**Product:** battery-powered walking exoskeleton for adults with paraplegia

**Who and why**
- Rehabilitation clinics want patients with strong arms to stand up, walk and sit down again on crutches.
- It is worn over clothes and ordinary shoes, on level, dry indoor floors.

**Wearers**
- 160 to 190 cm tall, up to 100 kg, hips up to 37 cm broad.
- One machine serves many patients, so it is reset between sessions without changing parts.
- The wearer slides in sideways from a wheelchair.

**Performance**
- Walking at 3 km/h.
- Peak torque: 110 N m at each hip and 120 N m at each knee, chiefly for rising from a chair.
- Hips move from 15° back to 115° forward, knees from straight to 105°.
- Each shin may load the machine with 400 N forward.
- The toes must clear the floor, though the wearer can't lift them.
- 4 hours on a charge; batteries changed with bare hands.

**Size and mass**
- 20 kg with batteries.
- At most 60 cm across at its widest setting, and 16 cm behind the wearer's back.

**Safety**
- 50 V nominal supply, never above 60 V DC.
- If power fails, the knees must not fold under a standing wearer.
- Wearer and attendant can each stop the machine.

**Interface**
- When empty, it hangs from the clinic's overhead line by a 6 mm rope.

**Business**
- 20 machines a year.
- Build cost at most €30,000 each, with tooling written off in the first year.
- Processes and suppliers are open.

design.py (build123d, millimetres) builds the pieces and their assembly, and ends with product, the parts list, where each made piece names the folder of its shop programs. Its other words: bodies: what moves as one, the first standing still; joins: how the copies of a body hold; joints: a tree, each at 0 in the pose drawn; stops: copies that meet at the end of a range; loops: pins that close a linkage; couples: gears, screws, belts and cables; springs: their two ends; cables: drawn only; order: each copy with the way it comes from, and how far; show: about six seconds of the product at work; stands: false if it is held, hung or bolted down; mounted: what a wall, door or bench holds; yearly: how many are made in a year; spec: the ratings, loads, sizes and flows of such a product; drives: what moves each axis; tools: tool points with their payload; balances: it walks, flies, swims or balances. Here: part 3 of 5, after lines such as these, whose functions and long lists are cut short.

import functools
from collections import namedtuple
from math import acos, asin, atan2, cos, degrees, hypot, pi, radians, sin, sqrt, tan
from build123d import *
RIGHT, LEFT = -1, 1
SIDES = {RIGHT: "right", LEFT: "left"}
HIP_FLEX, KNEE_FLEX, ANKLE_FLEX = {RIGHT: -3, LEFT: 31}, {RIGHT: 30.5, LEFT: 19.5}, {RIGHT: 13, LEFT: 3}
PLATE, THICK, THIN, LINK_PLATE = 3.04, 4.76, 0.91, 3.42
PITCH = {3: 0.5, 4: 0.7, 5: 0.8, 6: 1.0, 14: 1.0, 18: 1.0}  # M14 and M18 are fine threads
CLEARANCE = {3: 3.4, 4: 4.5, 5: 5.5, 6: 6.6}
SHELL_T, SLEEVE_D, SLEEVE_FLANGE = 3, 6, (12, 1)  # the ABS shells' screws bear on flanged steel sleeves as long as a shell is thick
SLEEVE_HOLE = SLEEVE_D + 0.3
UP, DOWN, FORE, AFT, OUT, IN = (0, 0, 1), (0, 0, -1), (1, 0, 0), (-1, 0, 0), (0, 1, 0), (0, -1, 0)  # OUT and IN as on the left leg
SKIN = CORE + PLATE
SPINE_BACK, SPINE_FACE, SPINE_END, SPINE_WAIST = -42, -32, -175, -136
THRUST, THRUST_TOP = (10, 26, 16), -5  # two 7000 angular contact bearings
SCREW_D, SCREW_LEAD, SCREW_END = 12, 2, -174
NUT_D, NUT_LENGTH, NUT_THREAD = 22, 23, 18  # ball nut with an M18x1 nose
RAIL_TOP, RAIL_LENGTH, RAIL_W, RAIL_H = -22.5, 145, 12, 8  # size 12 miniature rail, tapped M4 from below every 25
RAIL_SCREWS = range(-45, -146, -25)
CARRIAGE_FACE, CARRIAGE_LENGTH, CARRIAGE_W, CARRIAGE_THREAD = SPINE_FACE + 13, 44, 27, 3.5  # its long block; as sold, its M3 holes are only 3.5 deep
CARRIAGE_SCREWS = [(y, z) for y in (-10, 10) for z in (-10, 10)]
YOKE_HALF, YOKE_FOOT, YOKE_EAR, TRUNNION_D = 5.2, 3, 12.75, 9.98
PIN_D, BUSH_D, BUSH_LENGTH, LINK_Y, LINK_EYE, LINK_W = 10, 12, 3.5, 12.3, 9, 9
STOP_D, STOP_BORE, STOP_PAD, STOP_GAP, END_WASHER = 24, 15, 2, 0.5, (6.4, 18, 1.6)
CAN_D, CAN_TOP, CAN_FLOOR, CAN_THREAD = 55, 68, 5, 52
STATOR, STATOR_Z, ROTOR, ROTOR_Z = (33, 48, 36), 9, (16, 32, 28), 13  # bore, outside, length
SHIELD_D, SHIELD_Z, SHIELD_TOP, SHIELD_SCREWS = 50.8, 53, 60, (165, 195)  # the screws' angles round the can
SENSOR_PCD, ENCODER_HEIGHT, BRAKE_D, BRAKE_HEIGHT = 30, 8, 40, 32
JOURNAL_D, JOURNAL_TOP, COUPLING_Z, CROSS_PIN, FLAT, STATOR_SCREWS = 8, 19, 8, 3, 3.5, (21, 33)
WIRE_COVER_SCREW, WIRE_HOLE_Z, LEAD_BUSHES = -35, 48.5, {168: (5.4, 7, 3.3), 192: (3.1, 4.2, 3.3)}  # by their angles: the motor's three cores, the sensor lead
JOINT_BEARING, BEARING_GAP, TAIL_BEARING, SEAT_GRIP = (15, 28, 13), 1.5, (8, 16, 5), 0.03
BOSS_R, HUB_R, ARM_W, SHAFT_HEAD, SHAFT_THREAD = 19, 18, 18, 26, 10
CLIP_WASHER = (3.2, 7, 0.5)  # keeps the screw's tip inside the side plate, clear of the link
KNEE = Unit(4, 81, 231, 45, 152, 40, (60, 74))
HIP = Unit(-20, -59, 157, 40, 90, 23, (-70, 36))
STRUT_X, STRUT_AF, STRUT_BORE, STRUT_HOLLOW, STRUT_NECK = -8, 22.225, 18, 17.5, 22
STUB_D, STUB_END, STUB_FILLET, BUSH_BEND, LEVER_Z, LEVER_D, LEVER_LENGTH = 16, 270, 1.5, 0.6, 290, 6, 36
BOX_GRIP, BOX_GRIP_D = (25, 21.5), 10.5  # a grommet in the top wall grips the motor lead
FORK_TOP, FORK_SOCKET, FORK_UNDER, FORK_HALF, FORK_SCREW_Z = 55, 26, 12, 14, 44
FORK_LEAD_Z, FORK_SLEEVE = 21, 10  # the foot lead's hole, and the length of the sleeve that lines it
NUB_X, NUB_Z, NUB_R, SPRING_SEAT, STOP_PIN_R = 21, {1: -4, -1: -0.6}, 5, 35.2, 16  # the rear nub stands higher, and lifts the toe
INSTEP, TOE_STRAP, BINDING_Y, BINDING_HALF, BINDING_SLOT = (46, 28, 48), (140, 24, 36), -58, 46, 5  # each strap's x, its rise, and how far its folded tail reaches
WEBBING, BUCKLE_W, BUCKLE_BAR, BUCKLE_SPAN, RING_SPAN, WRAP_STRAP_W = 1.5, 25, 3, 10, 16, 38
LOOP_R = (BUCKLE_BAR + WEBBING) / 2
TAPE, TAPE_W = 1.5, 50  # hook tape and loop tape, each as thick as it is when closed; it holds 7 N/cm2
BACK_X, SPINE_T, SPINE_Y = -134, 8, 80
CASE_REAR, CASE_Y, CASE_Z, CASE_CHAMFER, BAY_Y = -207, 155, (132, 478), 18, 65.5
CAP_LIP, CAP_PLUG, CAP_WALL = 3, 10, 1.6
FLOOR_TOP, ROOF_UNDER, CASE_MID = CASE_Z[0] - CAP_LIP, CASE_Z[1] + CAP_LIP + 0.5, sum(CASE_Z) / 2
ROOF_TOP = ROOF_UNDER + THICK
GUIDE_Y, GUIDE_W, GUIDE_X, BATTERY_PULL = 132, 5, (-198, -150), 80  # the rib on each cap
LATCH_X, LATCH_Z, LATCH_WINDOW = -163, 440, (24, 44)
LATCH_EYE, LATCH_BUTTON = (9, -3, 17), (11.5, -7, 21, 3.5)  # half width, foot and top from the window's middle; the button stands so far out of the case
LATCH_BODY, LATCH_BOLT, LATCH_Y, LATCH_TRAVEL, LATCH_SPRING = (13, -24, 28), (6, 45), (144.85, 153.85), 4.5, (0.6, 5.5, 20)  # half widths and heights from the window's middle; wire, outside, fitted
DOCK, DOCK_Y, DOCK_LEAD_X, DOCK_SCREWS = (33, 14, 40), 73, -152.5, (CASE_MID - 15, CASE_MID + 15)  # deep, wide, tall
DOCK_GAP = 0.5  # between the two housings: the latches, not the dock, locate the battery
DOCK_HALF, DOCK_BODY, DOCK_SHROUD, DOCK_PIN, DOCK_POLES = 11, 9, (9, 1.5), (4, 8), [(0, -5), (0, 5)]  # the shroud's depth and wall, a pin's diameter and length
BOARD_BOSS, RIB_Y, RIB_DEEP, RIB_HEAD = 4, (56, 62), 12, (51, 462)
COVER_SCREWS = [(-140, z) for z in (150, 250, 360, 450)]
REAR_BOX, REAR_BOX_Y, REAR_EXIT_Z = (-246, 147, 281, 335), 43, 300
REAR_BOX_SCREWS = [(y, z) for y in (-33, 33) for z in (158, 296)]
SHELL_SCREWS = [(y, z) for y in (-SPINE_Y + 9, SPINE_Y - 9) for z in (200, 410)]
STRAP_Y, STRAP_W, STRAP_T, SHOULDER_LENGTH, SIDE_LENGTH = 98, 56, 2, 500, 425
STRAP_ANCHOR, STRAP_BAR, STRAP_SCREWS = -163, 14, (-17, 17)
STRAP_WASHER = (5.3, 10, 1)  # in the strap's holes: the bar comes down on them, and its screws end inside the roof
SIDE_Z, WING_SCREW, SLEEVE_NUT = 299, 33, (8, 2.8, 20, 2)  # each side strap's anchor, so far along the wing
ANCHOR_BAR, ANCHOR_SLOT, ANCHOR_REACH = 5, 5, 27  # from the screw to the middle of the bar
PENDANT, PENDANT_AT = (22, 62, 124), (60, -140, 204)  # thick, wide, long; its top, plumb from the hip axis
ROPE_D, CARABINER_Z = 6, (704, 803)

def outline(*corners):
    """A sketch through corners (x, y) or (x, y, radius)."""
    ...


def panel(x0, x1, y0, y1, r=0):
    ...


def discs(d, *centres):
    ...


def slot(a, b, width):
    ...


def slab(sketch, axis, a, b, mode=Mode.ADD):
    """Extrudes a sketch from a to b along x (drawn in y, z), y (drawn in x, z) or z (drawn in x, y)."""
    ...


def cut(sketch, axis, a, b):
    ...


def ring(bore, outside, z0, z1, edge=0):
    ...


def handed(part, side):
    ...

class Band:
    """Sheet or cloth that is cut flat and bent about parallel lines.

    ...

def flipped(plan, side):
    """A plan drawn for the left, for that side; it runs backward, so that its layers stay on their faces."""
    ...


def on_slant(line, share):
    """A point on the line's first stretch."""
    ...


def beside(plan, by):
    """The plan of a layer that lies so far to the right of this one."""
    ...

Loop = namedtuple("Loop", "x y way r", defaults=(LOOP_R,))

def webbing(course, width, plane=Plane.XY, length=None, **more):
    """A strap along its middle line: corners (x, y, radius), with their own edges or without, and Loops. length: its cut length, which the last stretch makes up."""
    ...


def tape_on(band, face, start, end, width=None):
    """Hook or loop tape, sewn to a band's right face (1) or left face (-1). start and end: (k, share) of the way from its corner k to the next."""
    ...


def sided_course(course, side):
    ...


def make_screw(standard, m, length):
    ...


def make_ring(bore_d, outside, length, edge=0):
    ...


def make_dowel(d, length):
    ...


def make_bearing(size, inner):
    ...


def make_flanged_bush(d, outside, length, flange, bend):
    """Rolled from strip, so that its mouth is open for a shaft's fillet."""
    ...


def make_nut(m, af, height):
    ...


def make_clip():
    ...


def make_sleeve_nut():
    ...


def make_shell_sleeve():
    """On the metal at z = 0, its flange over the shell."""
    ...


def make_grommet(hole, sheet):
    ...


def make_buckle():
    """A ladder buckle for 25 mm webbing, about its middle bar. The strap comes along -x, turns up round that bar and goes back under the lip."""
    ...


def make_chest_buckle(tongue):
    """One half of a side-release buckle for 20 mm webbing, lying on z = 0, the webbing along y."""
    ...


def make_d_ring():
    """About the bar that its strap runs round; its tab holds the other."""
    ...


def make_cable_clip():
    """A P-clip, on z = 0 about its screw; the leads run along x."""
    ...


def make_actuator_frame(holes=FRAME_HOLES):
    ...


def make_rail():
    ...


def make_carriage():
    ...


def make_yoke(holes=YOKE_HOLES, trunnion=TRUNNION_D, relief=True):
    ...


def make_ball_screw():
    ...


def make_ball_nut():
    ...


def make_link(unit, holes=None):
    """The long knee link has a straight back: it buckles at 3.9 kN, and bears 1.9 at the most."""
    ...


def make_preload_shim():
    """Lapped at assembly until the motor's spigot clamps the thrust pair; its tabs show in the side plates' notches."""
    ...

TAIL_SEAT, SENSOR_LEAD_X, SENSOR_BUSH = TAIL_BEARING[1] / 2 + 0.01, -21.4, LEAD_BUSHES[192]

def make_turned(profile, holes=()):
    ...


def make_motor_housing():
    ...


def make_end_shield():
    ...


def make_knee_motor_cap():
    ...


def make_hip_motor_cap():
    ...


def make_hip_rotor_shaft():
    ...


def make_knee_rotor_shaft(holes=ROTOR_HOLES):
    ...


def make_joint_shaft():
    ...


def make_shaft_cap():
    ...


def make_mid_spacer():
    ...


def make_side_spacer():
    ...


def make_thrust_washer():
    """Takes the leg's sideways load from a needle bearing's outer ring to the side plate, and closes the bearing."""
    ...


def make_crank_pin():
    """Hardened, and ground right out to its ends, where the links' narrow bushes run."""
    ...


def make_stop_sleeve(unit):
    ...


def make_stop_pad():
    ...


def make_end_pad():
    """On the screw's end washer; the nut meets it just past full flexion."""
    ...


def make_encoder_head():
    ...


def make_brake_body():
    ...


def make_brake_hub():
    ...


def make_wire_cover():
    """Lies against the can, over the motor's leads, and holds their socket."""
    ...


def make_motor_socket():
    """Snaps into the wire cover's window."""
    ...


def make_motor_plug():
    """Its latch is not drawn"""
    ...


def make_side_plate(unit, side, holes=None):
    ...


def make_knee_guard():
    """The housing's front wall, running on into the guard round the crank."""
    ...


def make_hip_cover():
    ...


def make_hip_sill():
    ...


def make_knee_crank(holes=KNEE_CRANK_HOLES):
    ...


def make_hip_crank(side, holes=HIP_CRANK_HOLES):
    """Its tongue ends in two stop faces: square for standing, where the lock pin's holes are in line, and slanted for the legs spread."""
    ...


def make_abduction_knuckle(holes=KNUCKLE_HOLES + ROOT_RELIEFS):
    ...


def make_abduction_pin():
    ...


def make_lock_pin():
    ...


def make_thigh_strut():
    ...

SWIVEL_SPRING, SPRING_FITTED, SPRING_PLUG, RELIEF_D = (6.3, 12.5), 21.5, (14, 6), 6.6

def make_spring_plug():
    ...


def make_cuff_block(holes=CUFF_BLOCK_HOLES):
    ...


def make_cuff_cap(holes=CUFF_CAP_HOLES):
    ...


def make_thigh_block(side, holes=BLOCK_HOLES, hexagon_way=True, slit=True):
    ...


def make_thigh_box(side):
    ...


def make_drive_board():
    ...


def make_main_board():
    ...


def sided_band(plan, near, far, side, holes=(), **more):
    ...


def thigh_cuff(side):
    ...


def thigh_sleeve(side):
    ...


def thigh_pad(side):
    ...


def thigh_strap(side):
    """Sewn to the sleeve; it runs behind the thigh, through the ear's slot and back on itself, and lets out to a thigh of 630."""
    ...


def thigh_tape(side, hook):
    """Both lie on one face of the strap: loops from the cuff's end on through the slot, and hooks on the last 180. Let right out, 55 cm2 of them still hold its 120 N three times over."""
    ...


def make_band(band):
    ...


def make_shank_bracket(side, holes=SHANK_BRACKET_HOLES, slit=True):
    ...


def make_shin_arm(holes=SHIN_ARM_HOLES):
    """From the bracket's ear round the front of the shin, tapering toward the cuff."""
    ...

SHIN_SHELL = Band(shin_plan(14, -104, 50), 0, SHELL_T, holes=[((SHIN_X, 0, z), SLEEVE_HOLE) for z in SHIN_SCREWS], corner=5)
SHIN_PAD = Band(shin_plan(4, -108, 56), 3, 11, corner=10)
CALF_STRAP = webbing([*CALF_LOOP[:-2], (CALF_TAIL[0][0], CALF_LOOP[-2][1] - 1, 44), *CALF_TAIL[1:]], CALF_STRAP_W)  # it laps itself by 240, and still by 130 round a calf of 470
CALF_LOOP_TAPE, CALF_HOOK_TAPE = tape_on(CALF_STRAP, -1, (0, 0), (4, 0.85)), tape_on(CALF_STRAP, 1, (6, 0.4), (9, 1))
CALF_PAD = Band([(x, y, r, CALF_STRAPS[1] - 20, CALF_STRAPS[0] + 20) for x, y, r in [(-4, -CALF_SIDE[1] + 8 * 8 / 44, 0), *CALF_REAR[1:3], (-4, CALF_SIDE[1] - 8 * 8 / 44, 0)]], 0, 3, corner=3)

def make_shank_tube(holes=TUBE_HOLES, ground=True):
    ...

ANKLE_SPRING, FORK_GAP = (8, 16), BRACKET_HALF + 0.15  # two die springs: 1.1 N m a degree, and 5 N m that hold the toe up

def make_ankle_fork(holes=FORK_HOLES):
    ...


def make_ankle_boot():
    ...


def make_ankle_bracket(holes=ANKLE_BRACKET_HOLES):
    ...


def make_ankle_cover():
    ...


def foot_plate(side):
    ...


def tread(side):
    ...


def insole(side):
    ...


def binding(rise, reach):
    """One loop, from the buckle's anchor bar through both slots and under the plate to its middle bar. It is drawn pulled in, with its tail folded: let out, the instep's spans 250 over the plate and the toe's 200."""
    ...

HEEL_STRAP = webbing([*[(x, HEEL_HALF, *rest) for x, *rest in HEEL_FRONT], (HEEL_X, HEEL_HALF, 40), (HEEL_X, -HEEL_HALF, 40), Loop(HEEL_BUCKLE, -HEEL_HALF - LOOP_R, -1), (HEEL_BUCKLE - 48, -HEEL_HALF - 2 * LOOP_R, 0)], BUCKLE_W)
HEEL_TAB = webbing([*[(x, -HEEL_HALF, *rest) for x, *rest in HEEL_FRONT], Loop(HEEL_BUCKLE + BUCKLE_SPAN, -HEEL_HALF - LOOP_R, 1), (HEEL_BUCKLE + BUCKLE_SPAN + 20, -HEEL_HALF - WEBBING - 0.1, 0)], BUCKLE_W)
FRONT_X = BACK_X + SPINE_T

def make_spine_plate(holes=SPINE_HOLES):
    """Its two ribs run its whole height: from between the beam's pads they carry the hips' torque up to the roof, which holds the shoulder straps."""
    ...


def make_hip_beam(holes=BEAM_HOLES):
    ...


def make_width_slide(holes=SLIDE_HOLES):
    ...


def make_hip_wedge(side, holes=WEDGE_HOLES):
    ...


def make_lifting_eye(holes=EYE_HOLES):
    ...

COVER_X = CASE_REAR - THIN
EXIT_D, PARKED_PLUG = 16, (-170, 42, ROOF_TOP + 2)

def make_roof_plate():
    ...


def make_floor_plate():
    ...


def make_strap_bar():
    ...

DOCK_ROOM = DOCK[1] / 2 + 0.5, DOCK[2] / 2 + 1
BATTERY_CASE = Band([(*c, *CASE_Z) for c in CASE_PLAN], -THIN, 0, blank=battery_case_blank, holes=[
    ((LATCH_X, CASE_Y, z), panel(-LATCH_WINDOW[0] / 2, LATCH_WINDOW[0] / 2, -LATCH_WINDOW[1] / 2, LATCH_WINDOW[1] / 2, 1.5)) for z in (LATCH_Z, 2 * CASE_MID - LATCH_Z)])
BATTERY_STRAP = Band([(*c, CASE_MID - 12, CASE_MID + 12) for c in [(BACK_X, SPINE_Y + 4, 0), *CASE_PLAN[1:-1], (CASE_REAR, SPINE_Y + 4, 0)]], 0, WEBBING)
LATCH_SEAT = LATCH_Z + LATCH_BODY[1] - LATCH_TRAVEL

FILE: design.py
def make_case_cap(side):
    """The left one closes the left case's top and, turned over, the right case's bottom. It has half the inner wall, and the latch's housing."""
    top, (half, low, high), x = CASE_Z[1], LATCH_BODY, LATCH_X
    section = lambda grow, r: outline((BACK_X + min(grow, 0), BAY_Y, 0), (BACK_X + min(grow, 0), CASE_Y + grow, r), (CASE_REAR + CASE_CHAMFER - 0.41 * grow, CASE_Y + grow, r), (CASE_REAR - grow, CASE_Y - CASE_CHAMFER + 0.41 * grow, r), (CASE_REAR - grow, BAY_Y, 0))
    inside, dock = -THIN - 0.25, BACK_X - DOCK[0] - DOCK_GAP
    with BuildPart() as p:
        slab(section(1.5, 4), "z", top, top + CAP_LIP)
        chamfer(p.faces().sort_by(Axis.Z)[-1].edges(), 0.8)
        slab(section(inside, 2), "z", top - CAP_PLUG, top)
        slab(panel(CASE_REAR + THIN, BACK_X - THIN, BAY_Y, BAY_Y + CAP_WALL), "z", CASE_MID, top)
        cut(section(inside - 2, 1) & panel(-300, 0, BAY_Y + CAP_WALL, 300), "z", top - CAP_PLUG, top + 1)
        cut(panel(dock, BACK_X, CASE_MID, CASE_MID + DOCK_ROOM[1]), "y", BAY_Y, BAY_Y + CAP_WALL)
        slab(slot((GUIDE_X[0] + GUIDE_W / 2, GUIDE_Y), (GUIDE_X[1] - GUIDE_W / 2, GUIDE_Y), GUIDE_W), "z", top + CAP_LIP, top + CAP_LIP + 2.8)
        slab(panel(x - half - 2.3, x + half + 2.3, LATCH_Y[0] - 2.25, CASE_Y + inside), "z", LATCH_SEAT - 3, top + 1)
        cut(panel(x - half - 0.3, x + half + 0.3, LATCH_SEAT, LATCH_Z + high) + panel(x - LATCH_BOLT[0] - 0.25, x + LATCH_BOLT[0] + 0.25, LATCH_Z, top + CAP_LIP), "y", LATCH_Y[0] - 0.25, CASE_Y + 2)
    return handed(p.part, side)


def latch_eye(inset):
    half, low, high = LATCH_EYE
    return panel(inset - half, half - inset, low + inset, high - inset, 4 - inset)


def make_latch():
    """About its window's middle. A thumb on its button draws the bolt in; the ramp does so when the battery is pushed home."""
    (half, low, high), (bolt, tip), t = LATCH_BODY, LATCH_BOLT, (LATCH_Y[1] - LATCH_Y[0]) / 2
    with BuildPart() as p:
        slab(outline((-half, low, 1), (half, low, 1), (half, high, 1), (bolt, high), (bolt, tip - 5), (-2, tip, 1), (-bolt, tip), (-bolt, high), (-half, high, 1)), "y", -t, t)
        cut(latch_eye(0), "y", -t, t)
        cut(discs(LATCH_SPRING[1] + 0.5), "z", low, low + LATCH_SPRING[2] - LATCH_TRAVEL)
    return p.part


def make_latch_button():
    """Bonded into the latch's eye through the case's window."""
    (half, low, high, proud), t = LATCH_BUTTON, (LATCH_Y[1] - LATCH_Y[0]) / 2
    with BuildPart() as p:
        slab(panel(-half, half, low, high, 2), "y", t, t + CASE_Y - LATCH_Y[1] + proud)
        chamfer(p.faces().sort_by(Axis.Y)[-1].edges(), 1)
        slab(latch_eye(0.2), "y", 0, t)
    return p.part


def dock_section(inset):
    return panel(inset - DOCK[1] / 2, DOCK[1] / 2 - inset, inset - DOCK_HALF, DOCK_HALF - inset, 2)


def make_dock_plug():
    """On the spine's back, its pins facing aft inside a shroud; its lead's sleeve reaches into the bay."""
    (deep, wide, tall), floor = DOCK, DOCK_SHROUD[0] - DOCK[0]
    with BuildPart() as p:
        slab(panel(-wide / 2, wide / 2, -tall / 2, tall / 2, 2), "x", -3, 0)
        slab(dock_section(0), "x", -deep, -3)
        cut(dock_section(DOCK_SHROUD[1]), "x", -deep, floor)
        slab(discs(DOCK_PIN[0], *DOCK_POLES), "x", floor - DOCK_PIN[1], floor)
        slab(discs(9, (DOCK_LEAD_X - BACK_X, 0)), "y", RIB_Y[1] - 2 - DOCK_Y, -wide / 2)
        cut(discs(CLEARANCE[3], *[(0, z - CASE_MID) for z in DOCK_SCREWS]), "x", -3, 0)
    return p.part


def make_dock_socket():
    """On the pack's lead, bonded behind the caps' inner walls, whose notch it closes. Its live contacts lie deep in the two holes of its nose."""
    wide, nose, deep = DOCK[1], DOCK_SHROUD[0] - DOCK[0] - DOCK_GAP, DOCK[0] + DOCK_GAP
    with BuildPart() as p:
        slab(dock_section(DOCK_SHROUD[1] + DOCK_GAP), "x", -deep, nose)
        chamfer(p.faces().sort_by(Axis.X)[-1].edges(), 1)
        slab(panel(BAY_Y + CAP_WALL - DOCK_Y, wide / 2, -DOCK_HALF, DOCK_HALF), "x", -deep - DOCK_BODY, -deep)
        cut(discs(DOCK_PIN[0] + 0.1, *DOCK_POLES), "x", nose - DOCK_PIN[1] - 1, nose)
    return p.part


CELL_D, CELL_LENGTH, CELLS = 18.4, 65, 14  # the rear column's
FRONT_CELLS = range(-1, 6)  # the front column's places, counted along the rear one: they end short of the dock socket, which slides in from the other end


def make_battery_pack():
    """Seven threes of 18650 cells in shrink sleeve, in two columns, with their protection board beside the shorter one."""
    column = lambda n, places: [(-CELL_D * (n + 0.5) - 0.3, CELL_D * (k - (CELLS - 1) / 2)) for k in places]
    with BuildPart() as p:
        slab(discs(CELL_D + 0.6, *column(0, range(CELLS)), *column(1, FRONT_CELLS)), "y", -CELL_LENGTH / 2, CELL_LENGTH / 2)
        slab(panel(-2, 0, -CELL_D * CELLS / 2, CELL_D * CELLS / 2), "y", -CELL_LENGTH / 2, CELL_LENGTH / 2)
        slab(panel(-CELL_D - 7, -CELL_D + 1, -8, 92), "y", -25, 25)
    return p.part


COVER_PLAN = [(BACK_X - 0.5, RIB_Y[1], 0, FLOOR_TOP + 0.3, ROOF_UNDER - 0.3), (CASE_REAR, RIB_Y[1], 1.5, FLOOR_TOP + 0.3, ROOF_UNDER - 0.3)]


def bay_cover_blank(band):
    """A notch in each flank passes the dock's lead."""
    reach = BACK_X - DOCK_LEAD_X + 5
    return panel(0, band.length, *COVER_PLAN[0][3:], 2) - [panel(s - reach, s + reach, CASE_MID - 6, CASE_MID + 6, 5) for s in (0, band.length)]


BAY_COVER = Band(COVER_PLAN + flipped(COVER_PLAN, RIGHT), 0, THIN, blank=bay_cover_blank, holes=[
    *[((x, s * RIB_Y[1], z), CLEARANCE[3]) for s in SIDES for x, z in COVER_SCREWS], *[((COVER_X, y, z), CLEARANCE[3]) for y, z in REAR_BOX_SCREWS], ((COVER_X, 0, REAR_EXIT_Z), EXIT_D),
    *[((COVER_X, y, z), slot((-16, 0), (16, 0), 3)) for y in (-24, 24) for z in range(400, 450, 8)]])
COMPUTER = (-232, -REAR_BOX_Y + 2.5, 10, 196, 284)
SOCKETS = [(-225, 270, 14, 16), (-227, 254, 12, 12), (-225, 239, 8, 14), (-230, 226, 8, 8), (-220, 214, 8, 8)]  # x, z and their sizes: RJ45, round, USB, and two serial ports
STOP_AT, SWITCH_AT, JACK_AT = (-228, 258), (-226, 205), (-226, 178)  # on the left side


def make_rear_box():
    x, z0, z1, z2 = REAR_BOX
    y = REAR_BOX_Y
    with BuildPart() as p:
        slab(outline((COVER_X, z0 - 8), (x, z0, 4), (x, z1 + 4, 3), (COVER_X - 17, z1 + 4), (COVER_X - 8, z2 - 6, 4), (COVER_X, z2)), "y", -y, y)
        chamfer(p.edges().filter_by(lambda e: abs(abs(e.center().Y) - y) < 0.01 and e.center().X < COVER_X - 1), 1)
        cut(outline((COVER_X, z0 - 5.5), (x + 2, z0 + 2), (x + 2, z1 + 2), (COVER_X - 15, z1 + 2), (COVER_X - 6, z2 - 8), (COVER_X, z2 - 4)), "y", -y + 2, y - 2)
        slab(discs(8, *REAR_BOX_SCREWS), "x", COVER_X - 10, COVER_X)
        for sy, sz in REAR_BOX_SCREWS:
            slab(panel(sy, sy * (y - 1) / abs(sy), sz - 2, sz + 2), "x", COVER_X - 10, COVER_X)
        cut(discs(2.3, *REAR_BOX_SCREWS), "x", COVER_X - 10, COVER_X)
        for sx, sz, w, h in SOCKETS:
            cut(panel(sx - w / 2 - 0.3, sx + w / 2 + 0.3, sz - h / 2 - 0.3, sz + h / 2 + 0.3), "y", -y, -y + 3)
        cut(discs(16.2, STOP_AT) + discs(8.1, JACK_AT) + panel(SWITCH_AT[0] - 6.45, SWITCH_AT[0] + 6.45, SWITCH_AT[1] - 9.6, SWITCH_AT[1] + 9.6), "y", y - 3, y)
        for z in range(z0 + 14, z0 + 44, 6):
            cut(slot((-24, z), (24, z), 2.5), "x", x, x + 3)
    return p.part


def make_computer():
    x = REAR_BOX[0] + 2
    with BuildPart() as p:
        slab(panel(x, COVER_X - 9, COMPUTER[3], COMPUTER[4] - 2), "y", COMPUTER[1] + 2.5, COMPUTER[2])
        for sx, sz, w, h in SOCKETS:
            slab(panel(sx - w / 2, sx + w / 2, sz - h / 2, sz + h / 2), "y", -REAR_BOX_Y + 2.1, COMPUTER[1] + 3)
            cut(panel(sx - w / 2 + 1.5, sx + w / 2 - 1.5, sz - h / 2 + 1.5, sz + h / 2 - 1.5), "y", -REAR_BOX_Y, COMPUTER[1] + 6)
    return p.part


def make_stop_button(d, deep, head, tall):
    return make_turned([(0, -deep), (d / 2, -deep), (d / 2, 0), (d / 2 + 2, 0), (d / 2 + 2, tall * 0.45), (head / 2, tall * 0.55), (head / 2, tall - 1, 4), (0, tall)])


def make_rocker_switch():
    with BuildPart() as p:
        slab(panel(-9.5, 9.5, -6.35, 6.35), "z", -11, 0)
        slab(panel(-3.9, 3.9, -2.4, 2.4), "z", -17, -11)
        slab(panel(-10.5, 10.5, -7.5, 7.5), "z", 0, 2)
        slab(outline((-8, 2), (8, 2), (8, 5)), "y", -5, 5)
    return p.part


def make_jack():
    return make_turned([(0, -13), (3.25, -13), (3.25, -8), (4, -8), (4, 0), (5, 0), (5, 2), (2.8, 2), (2.8, -6), (0, -6)])


# Shell, pad, wrap and straps follow one line round the wearer's back
WING_ROOT, WING_KNEE, WING_TIP = (FRONT_X, 108, 50), (-88, 151, 40), (-66, 156, 0)
WING_LINE = lambda x: (x, WING_ROOT[1] + (x - WING_ROOT[0]) * (WING_KNEE[1] - WING_ROOT[1]) / (WING_KNEE[0] - WING_ROOT[0]), 0)
WRAP_SIDE = (-44, 161, 40)


def on_wing(side):
    """The place of a side strap's screw on the wing's outer face; x points along the wing and z away from it."""
    root, knee = (Vector(x, side * y, SIDE_Z) for x, y, _ in (WING_ROOT, WING_KNEE))
    way = (knee - root).normalized()
    return Plane(root + way * WING_SCREW, way, Vector(UP).cross(way) * side).location


def back_plan(grow):
    left = [(FRONT_X, 62, 0, 56 - grow, 488 + grow), (*WING_ROOT, 72 - grow, 428 + grow), (*WING_KNEE, 78, 392 + grow), (*WING_TIP, 80, 372)]
    return flipped(left, RIGHT) + left


BACK_SHELL = Band(back_plan(0), 0, SHELL_T, holes=[*[((FRONT_X, y, z), SLEEVE_HOLE) for y, z in SHELL_SCREWS], *[(on_wing(s).position, SLEEVE_NUT[0] + 0.2) for s in SIDES]])
BACK_PAD = Band(back_plan(-2), SHELL_T, 18)
WRAP_T, WRAP_X = 5, 21
WRAP_CORNER, WRAP_STEP = (WRAP_X, 112, 60), (-54.6, 158.9, 14)  # the right flap turns in under the left one past the wing's tip
WRAP_INNER = beside([WING_KNEE, WRAP_SIDE, WRAP_CORNER, *flipped([WRAP_SIDE, WRAP_CORNER], RIGHT)], WRAP_T + 2 * TAPE)[1:]


def wrap_flap(side):
    """Each reaches round to the other side, the right one inside and on along the back pad: they lap by 450, and still by 90 round a waist of 1,080."""
    wing = [(*WING_LINE(-108), 76, 268), (*WING_KNEE, 64, 280)]
    if side == LEFT:
        far = on_slant([WRAP_SIDE, WRAP_CORNER], 0.2)
        return Band([*wing, (*WRAP_SIDE, 52, 281), (*WRAP_CORNER, 88, 274), (WRAP_X, -WRAP_CORNER[1], WRAP_CORNER[2], 94, 262), (far[0], -far[1], 0, 98, 258)], -WRAP_T, 0, corner=3)
    tucked = [(*c, 98, 258) for c in (WRAP_INNER[2], (-43, -139, 16), (-74, -128, 16), (-101, -96, 24), (-101, -24, 0))]
    return sided_band([*wing, (*WRAP_STEP, 52, 281), (*WRAP_INNER[1], 88, 274), *tucked], -WRAP_T, 0, side, corner=3)


# Three rows of tape hold the flaps together: loops along all that the right one laps, hooks on the left one's last 170
FLAP_LOOP_TAPE, FLAP_HOOK_TAPE = tape_on(wrap_flap(RIGHT), -1, (0, 0.05), (5, 0.62), TAPE_W), tape_on(wrap_flap(LEFT), 1, (3, 0.5), (4, 0.93), TAPE_W)

# Each wrap strap is sewn to the right wing. One face is covered with tape that has both hooks and loops, so the return holds on the standing part at any length, and the folded tail on itself.
# Round a waist of 1,080 the return is 90 long, and each strap holds 470 N
WRAP_STRAPS, RING_Y, WRAP_FOLDS = (232, 178, 124), 62, (-88, 58)
WRAP_OUTSIDE = beside(flipped([WING_LINE(-108), WING_KNEE, WRAP_SIDE, WRAP_CORNER, (WRAP_X, 0, 0)], RIGHT)[::-1], WRAP_T + WEBBING / 2)
WRAP_LAYERS = [WRAP_OUTSIDE[-1][0] + k * (WEBBING + 2 * TAPE) for k in range(4)]
RING_X, RING_TILT = WRAP_LAYERS[0] + LOOP_R + TAPE, degrees(asin(TAPE / RING_SPAN))
WRAP_STRAP = webbing([*[(*c, z - WRAP_STRAP_W / 2, z + WRAP_STRAP_W / 2) for c, z in zip(WRAP_OUTSIDE, (19, 17, 11, 0))], Loop(RING_X, RING_Y, -1, LOOP_R + TAPE), (WRAP_LAYERS[1], RING_Y - 16, 20),
                      Loop(WRAP_LAYERS[1] + LOOP_R, WRAP_FOLDS[0], 1), Loop(WRAP_LAYERS[2] + LOOP_R + 0.3, WRAP_FOLDS[1], -1, LOOP_R + 0.3), (WRAP_LAYERS[3], WRAP_FOLDS[1] - 16, 20), (WRAP_LAYERS[3], WRAP_FOLDS[0], 0)], WRAP_STRAP_W)
WRAP_STRAP_TAPE = tape_on(WRAP_STRAP, 1, (0, 0), (len(WRAP_STRAP.plan) - 2, 1))


def tab(width):
    """A bight round a bar on the origin, sewn down along -x to what lies under it."""
    return webbing([(-28, -LOOP_R, 0), Loop(0, 0, 1), (-24, WEBBING + 0.1 - LOOP_R, 0)], width, Plane.XZ)


# The shoulder straps are cut alike, and each is drawn as it hangs: x, z, radius
SHOULDER = {RIGHT: [(-141, 590, 28.5), (-93, 580, 36), (-63, 528, 70), (-38, 412, 130), (-55, 345, 60), (-55, 280, 0)],
            LEFT: [(-141, 584, 30), (-66, 570, 70), (-18, 514, 120), (18, 428, 120), (26, 345, 200), (26, 280, 0)]}
STRAP_ROOT = [(STRAP_ANCHOR - 22, ROOF_TOP, 0), (STRAP_ANCHOR + 14, ROOF_TOP, 6)]


def shoulder_line(side):
    plan = STRAP_ROOT + SHOULDER[side]
    x, z, _ = plan[-1]
    return [*plan[:-1], (x, z - SHOULDER_LENGTH + Band([(*c, 0, 1) for c in plan], -STRAP_T, 0).length, 0)]


def shoulder_strap(side):
    return Band([(*c, -STRAP_W / 2, STRAP_W / 2) for c in shoulder_line(side)], -STRAP_T, 0, Plane.XZ, [((STRAP_ANCHOR, y, ROOF_TOP), STRAP_WASHER[1] + 0.2) for y in STRAP_SCREWS], corner=6)


def shoulder_pad(side):
    root, *line = shoulder_line(side)[1:]
    start = Vector(root[:2]) + (Vector(line[0][:2]) - Vector(root[:2])).normalized() * 10
    return Band([(*c, -STRAP_W / 2 - 2, STRAP_W / 2 + 2) for c in [(start.X, start.Y, 0)] + line], 0, 14, Plane.XZ, corner=8)


def strap_face(side, k, share):
    """A place on the outer face of a shoulder strap, between its corners k and k + 1; z points away from it and x along it."""
    a, b = Vector(SHOULDER[side][k][0], 0, SHOULDER[side][k][1]), Vector(SHOULDER[side][k + 1][0], 0, SHOULDER[side][k + 1][1])
    way = (b - a).normalized()
    normal = way.cross(Vector(OUT))
    return Pos(0, side * STRAP_Y, 0) * Plane(a + (b - a) * share + normal * STRAP_T, way, normal).location


LIFTER_BUCKLE, LIFTER_LENGTH, LIFTER_Y = {RIGHT: (2, 0.16), LEFT: (1, 0.66)}, 250, 13


def lifter_buckle(side):
    return strap_face(side, *LIFTER_BUCKLE[side]) * Pos(0, LIFTER_Y, LOOP_R + WEBBING / 2) * Rot(0, 0, 180)


def lifter_strap(side):
    """From the shoulder strap's root to a buckle on its front: it draws the shoulders back to the frame."""
    k, buckle = LIFTER_BUCKLE[side][0], lifter_buckle(side)
    line = beside([STRAP_ROOT[1], *SHOULDER[side][:k + 2]], -STRAP_T - WEBBING / 2)
    tail = (buckle * Pos(20, 0, LOOP_R)).position
    return webbing([(*on_slant(line, 0.1), 0), *line[1:-1], Loop(buckle.position.X, buckle.position.Z, 1), (tail.X, tail.Z, 0)], BUCKLE_W, Plane.XZ, LIFTER_LENGTH)


def side_buckle(side):
    """Its middle bar, along the shoulder strap's foot: x, y as on the left."""
    return SHOULDER[side][-1][0] + STRAP_T + LOOP_R + WEBBING / 2, STRAP_Y + 12


def make_side_strap_anchor():
    """A triangle about its screw, with a slot for the strap along its wide end."""
    end, half = ANCHOR_REACH + ANCHOR_BAR / 2, BUCKLE_W / 2 + 1
    near = end - ANCHOR_BAR - ANCHOR_SLOT
    with BuildPart() as p:
        with BuildSketch():
            add(outline((-17, 0, 7), (near - 1, -half - 4.5, 6), (end, -half - 4.5, 3), (end, half + 4.5, 3), (near - 1, half + 4.5, 6)))
            add([discs(CLEARANCE[5]), panel(near, near + ANCHOR_SLOT, -half, half, 1.5)], mode=Mode.SUBTRACT)
        extrude(amount=PLATE)
    return p.part


def side_strap(side):
    """A bight through the anchor's slot, sewn shut over 40, and on to the buckle at the shoulder strap's foot; both are cut alike, and what is pulled in lies folded."""
    (x, y), step = side_buckle(side), 2 * LOOP_R
    bar, throat = (on_wing(LEFT) * Pos(ANCHOR_REACH, 0, PLATE / 2)).position, (-76, 155.6, 12)
    if side == LEFT:
        way = [(*WRAP_SIDE[:2], 20), (x - LOOP_R, 136, 14), Loop(x, y, 1), Loop(x + step, y + 30, -1), Loop(x + 2 * step, y - 44, 1), (x + 2 * step + LOOP_R, y - 20, 0)]
        seam_end = on_slant(way, 0.12)
    else:
        way = [(x - LOOP_R, 160, 6), Loop(x, y, 1), Loop(x + step, y + 44, -1), Loop(x + 2 * step, y - 34, 1), Loop(x + 3 * step, y + 44, -1), (x + 3 * step + LOOP_R, y + 20, 0)]
        seam_end = x - LOOP_R, 141
    seam = beside([(*on_slant([throat, way[0]], 0.1), 0), way[0], (*seam_end, 0)], -WEBBING - 0.1)
    course = [(*seam[2], SIDE_Z - BUCKLE_W / 2, SIDE_Z + BUCKLE_W / 2), seam[1], (*seam[0][:2], 12), Loop(bar.X, bar.Y, 1, 3.4), throat, *way]
    return webbing(sided_course(course, side), BUCKLE_W, length=SIDE_LENGTH)


CHEST_REACH, KEEPER_AT = 84, (2, 0.84)
CHEST_STRAP = Band([(8, 0, 0, -10, 10), (CHEST_REACH, 0, 0, -10, 10)], -WEBBING, 0, Plane.YZ)  # each half, undone
CORD_KEEPER = Band([(-0.5, 0, 0, -12, 12), (-15, 0, 5, -12, 12), (-15, 28, 5, -12, 12), (15, 28, 5, -12, 12), (15, 0, 5, -12, 12), (0.5, 0, 0, -12, 12)], 0, WEBBING, Plane.YZ)
PENDANT_SCREWS = [(y, z) for y in (-23, 23) for z in (-10, -PENDANT[2] + 10)]
DISPLAY, KEYPAD = (-20, 20, -64, -22), (-22, 22, -110, -72)
PENDANT_STOP_Z = -88  # on the edge toward the wearer


def make_pendant_half(front):
    t, w, length = PENDANT
    way = 1 if front else -1
    with BuildPart() as p:
        slab(panel(-w / 2, w / 2, -length, 0, 9), "x", 0, way * t / 2)
        fillet(p.faces().sort_by(Axis.X)[-1 if front else 0].edges(), 3.5)
        cut(panel(-w / 2 + 2, w / 2 - 2, -length + 2, -2, 7), "x", 0, way * (t / 2 - 2))
        slab(discs(9, *PENDANT_SCREWS), "x", 0, way * (t / 2 - 1.5))
        if front:
            cut(discs(2.3, *PENDANT_SCREWS), "x", 0, t / 2 - 2)
            cut(panel(*DISPLAY, 1), "x", 0, t)
            cut(panel(-6, 6, KEYPAD[3] - 6, KEYPAD[3] - 4), "x", 0, t)
        else:
            cut(discs(3.2, *PENDANT_SCREWS), "x", -t, 0)
            cut(discs(6, *PENDANT_SCREWS), "x", -t, -3)
        for y in (-1, 1):
            for z in range(-48, -16, 4):
                cut(panel(y * (w / 2 - 0.6), y * w, z, z + 2), "x", 0, way * t)  # grip
        cut(discs(8), "z", -3, 0)
        cut(discs(12.2, (0, PENDANT_STOP_Z)), "y", w / 2 - 3, w / 2)
    return p.part


def make_display():
    with BuildPart() as p:
        slab(panel(DISPLAY[0] - 3, DISPLAY[1] + 3, DISPLAY[2] - 3, DISPLAY[3] + 3), "x", 4, PENDANT[0] / 2 - 2)
        slab(panel(DISPLAY[0] + 0.3, DISPLAY[1] - 0.3, DISPLAY[2] + 0.3, DISPLAY[3] - 0.3, 1), "x", PENDANT[0] / 2 - 2, PENDANT[0] / 2 - 0.3)
    return p.part


def make_keypad():
    with BuildPart() as p:
        slab(panel(*KEYPAD, 3), "x", PENDANT[0] / 2, PENDANT[0] / 2 + 0.8)
        slab(discs(8, *[(y, z) for y in (-13, 0, 13) for z in (-103, -91, -79)]), "x", PENDANT[0] / 2 + 0.8, PENDANT[0] / 2 + 2.2)
    return p.part


def make_cord_sleeve():
    return make_turned([(1.5, -4), (5.5, -4), (5.5, -2), (4, -2), (4, 0), (5.5, 0), (3, 12), (1.5, 12)])


def make_carabiner():
    z0, z1 = CARABINER_Z
    with BuildPart() as p:
        sweep(Plane((-14, 0, (z0 + z1) / 2)) * discs(10), Plane.XZ * outline((-14, z0 - 6, 13), (35, z0 + 12, 16), (35, z1 - 8, 16), (-14, z1 + 8, 13)).wire())
    return p.part


# ================================================================ The pieces
MAKERS, PIECES = {}, {}
BLACK, STEEL_BLACK, BRIGHT, CLOTH, NYLON = "#1c1c1e anodised", "blackened steel", "stainless steel 304", "#141414 fabric", "#202022 plastic"
AL7075, AL6061, AL5052, CRMO = "aluminium 7075-T6", "aluminium 6061-T6", "aluminium 5052-H32", "alloy steel 42CrMo4"


def made(name, material, finish, maker, *sizes, **words):
    MAKERS[name] = functools.partial(maker, *sizes)
    PIECES[name] = {"folder": name.lower().replace(" ", "_"), "material": material, "finish": finish, **words}


def bought(name, what, maker, *sizes, **words):
    MAKERS[name] = functools.partial(maker, *sizes)
    PIECES[name] = {"bought": what, **words}


def thread(male, d, pitch, start, end):
    return {"male": male, "d": d, "pitch": pitch, "from": list(start), "to": list(end)}


def ankle_spring_length(angle, end):
    return round(SPRING_SEAT - NUB_R - end * NUB_X * sin(radians(angle)) - NUB_Z[end] * cos(radians(angle)), 2)


ANKLE_SPRINGS = {(LEFT, 1): "Ankle spring", (LEFT, -1): "Rear ankle spring", (RIGHT, -1): "Long ankle spring", (RIGHT, 1): "Short ankle spring"}  # one spring, at four fitted lengths
CAN_THREADS = lambda male: [thread(male, CAN_THREAD, 1, (0, 0, SHIELD_TOP + 3), (0, 0, CAN_TOP - 1.8 * male))]
SHAFT_THREADS = lambda male: [thread(male, SHAFT_THREAD, 1, (0, 0, 7.5), (0, 0, SKIN - (2 if male else 0.5)))]

made("Actuator frame", AL7075, BLACK, make_actuator_frame)
made("Yoke", CRMO, STEEL_BLACK, make_yoke, threads=[thread(False, NUT_THREAD, 1, (0, 0, -YOKE_HALF), (0, 0, YOKE_HALF))])
made("Knee link", CRMO, STEEL_BLACK, make_link, KNEE)
made("Hip link", CRMO, STEEL_BLACK, make_link, HIP)
made("Preload shim", AL6061, "aluminium", make_preload_shim)

made("Motor housing", AL6061, BLACK, make_motor_housing, threads=CAN_THREADS(False))
made("End shield", AL6061, "aluminium", make_end_shield)
made("Knee motor cap", AL6061, BLACK, make_knee_motor_cap, threads=CAN_THREADS(True))
made("Hip motor cap", AL6061, BLACK, make_hip_motor_cap, threads=CAN_THREADS(True))
made("Knee rotor shaft", "stainless steel 303", BRIGHT, make_knee_rotor_shaft)
made("Hip rotor shaft", "stainless steel 303", BRIGHT, make_hip_rotor_shaft)
made("Joint shaft", "stainless steel 303", BRIGHT, make_joint_shaft, threads=SHAFT_THREADS(False))
made("Shaft cap", "stainless steel 303", BRIGHT, make_shaft_cap, threads=SHAFT_THREADS(True))
made("Mid spacer", "stainless steel 303", BRIGHT, make_mid_spacer)
made("Side spacer", "stainless steel 303", BRIGHT, make_side_spacer)
made("Thrust washer", "acetal (POM)", "white plastic", make_thrust_washer)
made("Crank pin", CRMO, "steel", make_crank_pin)
made("Knee stop sleeve", AL6061, "aluminium", make_stop_sleeve, KNEE)
made("Hip stop sleeve", AL6061, "aluminium", make_stop_sleeve, HIP)
made("Stop pad", "rubber NBR", "black rubber", make_stop_pad)
made("End pad", "rubber NBR", "black rubber", make_end_pad)
made("Wire cover", "PA12", NYLON, make_wire_cover)
made("Knee guard", "PA12", "#2a2a2c plastic", make_knee_guard)
made("Hip cover", "PA12", NYLON, make_hip_cover)
made("Hip sill", "PA12", NYLON, make_hip_sill)
made("Knee crank", AL7075, BLACK, make_knee_crank)
made("Abduction knuckle", CRMO, "nickel", make_abduction_knuckle)
made("Abduction pin", CRMO, STEEL_BLACK, make_abduction_pin)
made("Thigh strut", CRMO, "nickel", make_thigh_strut)
made("Cuff block", AL6061, BLACK, make_cuff_block)
made("Cuff cap", AL7075, BLACK, make_cuff_cap)
made("Drive board", "FR4", "green plastic", make_drive_board)
made("Main board", "FR4", "green plastic", make_main_board)
made("Shin arm", AL7075, BLACK, make_shin_arm)
made("Shin shell", "ABS", NYLON, make_band, SHIN_SHELL)
made("Shin pad", "foam", "#141414 foam", make_band, SHIN_PAD)
made("Shank tube", CRMO, STEEL_BLACK, make_shank_tube)
made("Ankle fork", AL7075, BLACK, make_ankle_fork)
made("Ankle boot", "PA12", "#141414 plastic", make_ankle_boot)
made("Ankle bracket", AL7075, BLACK, make_ankle_bracket)
made("Ankle cover", AL5052, BLACK, make_ankle_cover)
made("Instep strap", "fabric", CLOTH, make_band, binding(*INSTEP[1:]))
made("Toe strap", "fabric", CLOTH, make_band, binding(*TOE_STRAP[1:]))
made("Heel strap", "fabric", CLOTH, make_band, HEEL_STRAP)
made("Heel tab", "fabric", CLOTH, make_band, HEEL_TAB)
made("Calf strap", "fabric", CLOTH, make_band, CALF_STRAP)
made("Calf pad", "fabric", CLOTH, make_band, CALF_PAD)
for s, word in SIDES.items():
    hand = word.capitalize()
    made(f"{hand} knee plate", AL7075, BLACK, make_side_plate, KNEE, s)
    made(f"{hand} hip plate", AL7075, BLACK, make_side_plate, HIP, s)
    made(f"{hand} hip crank", AL7075, BLACK, make_hip_crank, s)
    made(f"{hand} hip wedge", AL7075, BLACK, make_hip_wedge, s)
    made(f"{hand} thigh block", AL7075, BLACK, make_thigh_block, s)
    made(f"{hand} thigh box", "PA12", "#262628 plastic", make_thigh_box, s)
    made(f"{hand} shank bracket", AL7075, BLACK, make_shank_bracket, s)
    made(f"{hand} case cap", "PA12", "#262628 plastic", make_case_cap, s)
    for piece, material, finish, band in (
            ("thigh cuff", AL6061, "aluminium", thigh_cuff), ("thigh sleeve", "fabric", CLOTH, thigh_sleeve), ("thigh pad", "foam", "#141414 foam", thigh_pad), ("thigh strap", "fabric", CLOTH, thigh_strap),
            ("foot plate", AL7075, BLACK, foot_plate), ("tread", "rubber", "black rubber", tread), ("insole", "foam", "#333335 foam", insole), ("wrap flap", "fabric", CLOTH, wrap_flap),
            ("shoulder strap", "fabric", CLOTH, shoulder_strap), ("shoulder pad", "foam", "#77777a foam", shoulder_pad), ("side strap", "fabric", CLOTH, side_strap), ("lifter strap", "fabric", CLOTH, lifter_strap)):
        made(f"{hand} {piece}", material, finish, make_band, band(s))
made("Spine plate", AL7075, BLACK, make_spine_plate)
made("Hip beam", AL7075, BLACK, make_hip_beam)
made("Width slide", AL7075, BLACK, make_width_slide)
made("Lifting eye", AL7075, BLACK, make_lifting_eye)
made("Roof plate", AL7075, BLACK, make_roof_plate)
made("Floor plate", AL7075, BLACK, make_floor_plate)
made("Strap bar", AL7075, BLACK, make_strap_bar)
made("Latch", "PA12", "#3a3a3c plastic", make_latch)
made("Latch spring", "spring steel", "steel", make_ring, LATCH_SPRING[1] - 2 * LATCH_SPRING[0], *LATCH_SPRING[1:])
made("Battery case", AL5052, "#303032 anodised", make_band, BATTERY_CASE)
made("Battery strap", "fabric", CLOTH, make_band, BATTERY_STRAP)
made("Bay cover", AL5052, BLACK, make_band, BAY_COVER)
made("Rear box", "PA12", NYLON, make_rear_box)
made("Back shell", "ABS", "#141414 plastic", make_band, BACK_SHELL)
made("Back pad", "foam", "#8a8a8c foam", make_band, BACK_PAD)
made("Wrap strap", "fabric", "#1c1c1c fabric", make_band, WRAP_STRAP)
made("Ring tab", "fabric", CLOTH, make_band, tab(WRAP_STRAP_W))
made("Buckle tab", "fabric", CLOTH, make_band, tab(BUCKLE_W))
made("Chest strap", "fabric", CLOTH, make_band, CHEST_STRAP)
made("Cord keeper", "fabric", CLOTH, make_band, CORD_KEEPER)
made("Pendant front", "PA12", "#9a9a9c plastic", make_pendant_half, True)
made("Pendant back", "PA12", "#9a9a9c plastic", make_pendant_half, False)
made("Side strap anchor", AL7075, BLACK, make_side_strap_anchor)
made("Latch button", "PA12", "#3a3a3c plastic", make_latch_button)

MOTOR = "frameless brushless motor 48 x 36, 48 V 400 W, 7,200 rpm, 0.6 N m rated, 1.2 N m peak, with Hall sensors"
BALL_SCREW, THRUST_PAIR = f"high-speed ball screw {SCREW_D} x {SCREW_LEAD}, to 8,000 rpm, 4 kN dynamic, 7 kN static, ends machined, with M18x1 nut of six ball turns", "angular contact ball bearing pair 7000, 10 x 26 x 16"
GUIDE = "miniature linear guide size 12, 145 long, with a long block, 4.3 kN dynamic, 6.2 kN static"  # at peak torque the hip's links pull on it with 2.6 kN in rising from a chair, and 4.1 at 135 degrees
JOINT_NEEDLES = "needle roller bearing NA4902, 15 x 28 x 13"  # 13 kN static, for 5.5 kN on one of them in single stance at peak torque
ENCODER, BRAKE, POT = "incremental ring encoder 5 V, 1024 lines", "power-off brake 12 V 7 W, 1.0 N m", "hollow-shaft potentiometer 10k"
MOTOR_PLUG, DOCK_PLUG = "keyed latching connector, 3 poles 20 A and 9 poles 2 A, 100 V", "blind-mate battery connector, 2 poles 40 A"
bought("Stator", MOTOR, make_ring, *STATOR, finish="copper", grams=200)
bought("Rotor", MOTOR, make_ring, *ROTOR, finish="steel", grams=122)
bought("Ball screw", BALL_SCREW, make_ball_screw, finish="steel", grams=140, threads=[thread(True, 10, 1, (0, 0, 2), (0, 0, THRUST_TOP)), thread(False, 6, 1, (0, 0, SCREW_END), (0, 0, SCREW_END + 13))])
bought("Ball nut", BALL_SCREW, make_ball_nut, finish="steel", grams=50, threads=[thread(True, NUT_THREAD, 1, (0, 0, -YOKE_HALF), (0, 0, YOKE_HALF - 1))])
bought("Rail", GUIDE, make_rail, finish="steel", grams=94, threads=[thread(False, 4, 0.7, (SPINE_FACE, 0, z), (SPINE_FACE + RAIL_H, 0, z)) for z in RAIL_SCREWS])
bought("Carriage", GUIDE, make_carriage, finish="steel", grams=54, threads=[thread(False, 3, 0.5, (CARRIAGE_FACE, y, z), (CARRIAGE_FACE - CARRIAGE_THREAD, y, z)) for y, z in CARRIAGE_SCREWS])
bought("Thrust outer ring", THRUST_PAIR, make_bearing, THRUST, False, finish="steel", grams=26)
bought("Thrust inner ring", THRUST_PAIR, make_bearing, THRUST, True, finish="steel", grams=12)
bought("Tail outer ring", "BEARING 688", make_bearing, TAIL_BEARING, False)
bought("Tail inner ring", "BEARING 688", make_bearing, TAIL_BEARING, True)
bought("Joint outer ring", JOINT_NEEDLES, make_bearing, JOINT_BEARING, False, finish="steel", grams=23)
bought("Joint inner ring", JOINT_NEEDLES, make_bearing, JOINT_BEARING, True, finish="steel", grams=12)
bought("Encoder head", ENCODER, make_encoder_head, finish="black plastic", grams=12)
bought("Encoder hub", ENCODER, make_ring, JOURNAL_D, 18, 6, finish="aluminium", grams=4)
bought("Brake body", BRAKE, make_brake_body, finish="steel", grams=190, threads=[thread(False, 3, 0.5, (x * SENSOR_PCD / 2, 0, BRAKE_HEIGHT), (x * SENSOR_PCD / 2, 0, BRAKE_HEIGHT - 7)) for x in (-1, 1)])
bought("Brake hub", BRAKE, make_brake_hub, finish="steel", grams=25)
bought("Potentiometer track", POT, make_ring, 28.6, 33, 2.5, finish="black plastic", grams=3)
bought("Potentiometer wiper", POT, make_ring, 28.6, 33, 1.3, finish="black plastic", grams=1)
bought("Lock nut", "ISO4035 M10x1", make_nut, 10, 16, 5)
bought("End washer", "ISO7093 M6 large washer", make_ring, *END_WASHER, finish="steel", material="stainless steel 304")
bought("Link bush", "self-lubricating PEEK plain bush 10 x 12 x 3.5, 150 MPa", make_ring, PIN_D + 0.03, BUSH_D, BUSH_LENGTH, finish="black plastic", grams=0.2)
bought("Cross pin", "spring pin ISO 8752 3 x 16", make_dowel, CROSS_PIN, 16, finish=STEEL_BLACK, material="spring steel")
bought("Swivel collar bush", "flanged wrapped bush 16 x 18 x 12, PTFE-lined bronze", make_flanged_bush, STUB_D + 0.02, STRUT_BORE, 11, 24, BUSH_BEND, finish="bronze", material="phosphor bronze")
bought("Swivel bush", "wrapped bush 16 x 18 x 12, PTFE-lined bronze", make_ring, STUB_D + 0.02, STRUT_BORE, 12, finish="bronze", material="phosphor bronze")
bought("Swivel spring", "die spring ISO 10243 yellow 12.5 x 25, 58 N/mm", make_ring, *SWIVEL_SPRING, SPRING_FITTED, finish="yellow paint", grams=9)
for (s, end), spring in ANKLE_SPRINGS.items():
    bought(spring, "die spring ISO 10243 red 16 x 38, 71 N/mm", make_ring, *ANKLE_SPRING, ankle_spring_length(ANKLE_FLEX[s], end), finish="red paint", grams=20)
bought("Ankle bush", "plain bush 10 x 12 x 12, bronze", make_ring, 10.05, 12, 12, finish="bronze", material="phosphor bronze")
bought("Plate dowel", "ISO2338 4x36", make_dowel, 4, 36)
for name, d, length in (("Lever pin", LEVER_D, LEVER_LENGTH), ("Ankle pin", 10, 2 * FORK_HALF), ("Ankle stop pin", 5, 2 * FORK_HALF)):
    bought(name, f"hardened dowel pin ISO 8734 {d} m6 x {length}", make_dowel, d, length, finish="steel", material="bearing steel 100Cr6")
bought("Spring plug", "hollow-lock socket screw M14x1 x 6", make_spring_plug, finish=STEEL_BLACK, material="bolt steel 23MnB4", threads=[thread(True, SPRING_PLUG[0], 1, (0, 0, 0), (0, 0, SPRING_PLUG[1]))])
bought("Pin clip", "DIN6799 7", make_clip)
bought("Lock pin", "quick-release ball lock pin 8 x 32", make_lock_pin, finish=STEEL_BLACK, grams=21)  # its two balls are not drawn
bought("Slide washer", "ISO7089 M6", make_ring, 6.4, 12, 1.6)
bought("Strap washer", "ISO7089 M5", make_ring, *STRAP_WASHER)
bought("Clip washer", "ISO7089 M3", make_ring, *CLIP_WASHER)
bought("Sleeve nut", "flanged sleeve nut M5, barrel 8, flange 20", make_sleeve_nut, finish=BRIGHT, material="stainless steel 304", threads=[thread(False, 5, PITCH[5], (0, 0, SLEEVE_NUT[1]), (0, 0, -SLEEVE_NUT[3]))])
bought("Shell sleeve", f"flanged spacer sleeve (compression limiter) for M4, {SLEEVE_D} x {SHELL_T}, flange {SLEEVE_FLANGE[0]}", make_shell_sleeve, finish=BRIGHT, material="stainless steel 304")
bought("Foot sensor", "force sensing resistor 40 round", make_ring, 0, 40, 0.5, finish="black plastic", grams=1)
bought("Buckle", "ladder buckle 25 mm, acetal", make_buckle, finish="black plastic", grams=5)
bought("Chest buckle tongue", "side-release buckle tongue 20 mm, acetal", make_chest_buckle, True, finish="black plastic", grams=3)
bought("Chest buckle socket", "side-release buckle socket 20 mm, acetal", make_chest_buckle, False, finish="black plastic", grams=4)
bought("D ring", "square webbing ring 40 mm, 3 mm steel wire", make_d_ring, finish=STEEL_BLACK, grams=6)
for name, kind, width, tape in (("Calf hook tape", "hook", TAPE_W, CALF_HOOK_TAPE), ("Calf loop tape", "loop", TAPE_W, CALF_LOOP_TAPE), ("Flap hook tape", "hook", TAPE_W, FLAP_HOOK_TAPE),
                                ("Flap loop tape", "loop", TAPE_W, FLAP_LOOP_TAPE), ("Wrap strap tape", "self-engaging hook and loop", WRAP_STRAP_W, WRAP_STRAP_TAPE),
                                *[(f"{word.capitalize()} thigh {kind} tape", kind, TAPE_W, thigh_tape(s, kind == "hook")) for s, word in SIDES.items() for kind in ("hook", "loop")]):
    bought(name, f"sew-on {kind} tape {width} mm, 300 g/m2, {tape.length:.0f} long", make_band, tape, finish=CLOTH, material="fabric", grams=round(300e-6 * width * tape.length, 1))
bought("Cable clip", "nylon P-clip 12 mm", make_cable_clip, finish="black plastic", material="PA6", grams=1)
for name, sheet in (("Grommet", THIN), ("Floor grommet", PLATE), ("Roof grommet", THICK)):
    bought(name, f"rubber grommet for a 16 hole in {sheet:.1f} sheet", make_grommet, EXIT_D, sheet, finish="black rubber", material="rubber")
for name, bush in zip(("Lead bush", "Sensor lead bush"), LEAD_BUSHES.values()):
    bought(name, f"rubber cable bush for a {bush[1]} hole", make_ring, *bush, finish="black rubber", material="rubber")
bought("Foot lead bush", f"rubber cable bush for a {SENSOR_BUSH[1]} hole, {FORK_SLEEVE} long", make_ring, *SENSOR_BUSH[:2], FORK_SLEEVE, finish="black rubber", material="rubber")
bought("Motor lead grommet", f"rubber grommet for a {BOX_GRIP_D} hole in 2.0 sheet", make_grommet, BOX_GRIP_D, 2, finish="black rubber", material="rubber")
bought("Motor socket", f"panel socket of a {MOTOR_PLUG}", make_motor_socket, finish="black plastic", material="PA6", grams=5)
bought("Hip motor plug", f"plug of a {MOTOR_PLUG}", make_motor_plug, finish="#9a9a9c plastic", material="PA6", grams=8)
bought("Knee motor plug", f"plug of a {MOTOR_PLUG}", make_motor_plug, finish="black plastic", material="PA6", grams=8)
bought("Dock socket", f"finger-proof socket of a {DOCK_PLUG}", make_dock_socket, finish="black plastic", grams=10)
bought("Dock plug", f"shrouded plug of a {DOCK_PLUG}", make_dock_plug, finish="black plastic", grams=13)
bought("Battery pack", "lithium-ion battery pack 7S3P 25.2 V 10.5 Ah with protection board, thermistor and 30 A fuse", make_battery_pack, finish="blue plastic", grams=1110)
bought("Computer", "embedded computer module 12 V 5 W with Ethernet, USB, CAN and two 3.3 V serial sockets", make_computer, finish="aluminium", grams=160)
for name, nut, d, deep, head, tall, af in (("Stop button", "Button nut", 16, 26, 30, 20, 19), ("Pendant stop button", "Pendant button nut", 12, 20, 22, 15, 14)):
    bought(name, f"latching mushroom stop button {d} mm, head {head}, 60 V 1 A, normally closed", make_stop_button, d, deep, head, tall, finish="red plastic", grams=d + 2, threads=[thread(True, d, 1, (0, 0, 0), (0, 0, -12))])
    bought(nut, f"ring nut M{d}x1", make_nut, d, af, 4, finish="black plastic", grams=1, threads=[thread(False, d, 1, (0, 0, 0), (0, 0, 4))])
bought("Main switch", "SWITCH rocker", make_rocker_switch)
bought("Charge socket", "JACK 5.5x2.1", make_jack)
bought("Socket nut", "ISO4035 M8x1", make_nut, 8, 13, 4)
bought("Display", "serial LCD module 5 V with key input", make_display, finish="#30342f plastic", grams=22)
bought("Keypad", "self-adhesive membrane keypad, 9 keys", make_keypad, finish="#c4c4c6 plastic", grams=4)
bought("Crutch plug", "keyed 6-pin plug 14 x 30", make_turned, [(0, -8), (5.5, -8), (6.03, -7), (6.03, 0), (7, 0), (7, 10), (3, 22), (0, 22)], finish="#77777a plastic", grams=8)
bought("Cord sleeve", "rubber strain relief sleeve for a 3 mm cord", make_cord_sleeve, finish="black rubber", material="rubber")
bought("Carabiner", "oval carabiner 110 mm", make_carabiner, finish=BLACK, grams=70)
# Every screw in metal, the ball nuts, lock nuts and caps go in with medium threadlocker
SCREW_NAMES = {"ISO4762": "Cap screw", "ISO7380": "Button screw", "ISO10642": "Flat screw", "ISO4026": "Set screw", "TAPPING": "Tapping screw"}

# ================================================================ Putting it together
PLACES, BODIES, JOINS = {}, {"torso": []}, []
JOINTS, STOPS, LOOPS, COUPLES, SPRINGS, DRIVES, CABLES = [], [], [], [], [], [], []


def spot(frame, *point):
    return [round(v, 3) for v in (frame * Pos(*point)).position]


def way_of(frame, way):
    return [round(v, 6) for v in ((frame * Pos(*way)).position - frame.position).normalized()]


def standing(at, up):
    """A place whose z axis points up."""
    return Plane(at, z_dir=up).location


def copy_of(piece, body, place):
    PLACES.setdefault(piece, []).append(place)
    name = f"{piece}-{len(PLACES[piece])}"
    BODIES.setdefault(body, []).append(name)
    return name


def join(kind, a, *others):
    JOINS.extend([a, b, kind] for b in others)


class Bench:
    """The steps of one group. Places and ways are given in its frame, and its copies move with its body unless they name another."""

    def __init__(self, name, body, frame, steps=None):
        self.name, self.body, self.frame, self.steps = name, body, frame, [] if steps is None else steps

    def at(self, frame=None, body=None):
        return Bench(self.name, body or self.body, frame or self.frame, self.steps)

    def step(self, names, way, travel, **words):
        self.steps.append({"put": names, **({"from": way_of(self.frame, way), "travel": travel} if way else {}), **words})

    def put(self, piece, way=None, travel=60, place=Pos(), **words):
        name = copy_of(piece, self.body, self.frame * place)
        self.step([name], way, travel, **words)
        return name

    def put_unit(self, fixed, moving, body, way, travel, place=Pos(), moved=Pos()):
        names = [copy_of(fixed, self.body, self.frame * place), copy_of(moving, body, self.frame * place * moved)]
        self.step(names, way, travel)
        return names

    def put_group(self, other, way, travel, **words):
        self.steps.append({"group": other.name, "steps": other.steps})
        self.step(["@" + other.name], way, travel, **words)

    def screw(self, standard, m, length, points, along, finish=STEEL_BLACK, locked=False):
        """locked: bought with a locking patch on its thread (DIN 267-28), for sheet too thin to stretch it."""
        size = f"{'M' * (standard != 'TAPPING')}{m}x{length}"
        piece = f"{SCREW_NAMES[standard]} {size}{', thread lock' * locked}"
        if piece not in PIECES:
            bought(piece, f"{standard} {size}", make_screw, standard, m, length, finish=finish)
        back = tuple(-v for v in along)
        names = [copy_of(piece, self.body, self.frame * standing(point, back)) for point in points]
        self.step(names, back, length + 2)
        return names

    def sleeved_screws(self, points, along):
        """Through a plastic shell into the metal at these points."""
        back = tuple(-v for v in along)
        for point in points:
            self.put("Shell sleeve", back, 2 * SHELL_T, standing(point, back))
        return self.screw("ISO7380", 4, 10, [tuple(Vector(point) + Vector(back) * (SHELL_T + SLEEVE_FLANGE[1])) for point in points], along)

    def with_inserts(self, piece, holes, way, travel, place=Pos()):
        """Puts a printed piece, once brass inserts are melted into its holes."""
        b = Bench(f"{self.name} {piece.lower()}", self.body, self.frame * place)
        host = b.put(piece)
        for h in holes:
            m, back = h.d - 1, tuple(-v for v in h.along)
            if f"Insert M{m}" not in PIECES:
                bought(f"Insert M{m}", f"INSERT M{m}x{2 * m}", make_turned, ring(m, h.d, -2 * m, 0))
            join("press", b.put(f"Insert M{m}", back, 2 * m + 2, standing(h.at, back)), host)
        self.put_group(b, way, travel)
        return host


def joint(name, kind, on, moves, frame, at, axis, span=None, **words):
    JOINTS.append({"name": name, "type": kind, "on": on, "moves": moves, "at": spot(frame, *at), "axis": way_of(frame, axis), **({"range": span} if span else {}), **words})
    return name


def stops(name, span, *between):
    STOPS.extend({"joint": name, "at": end, "between": list(between)} for end in span)
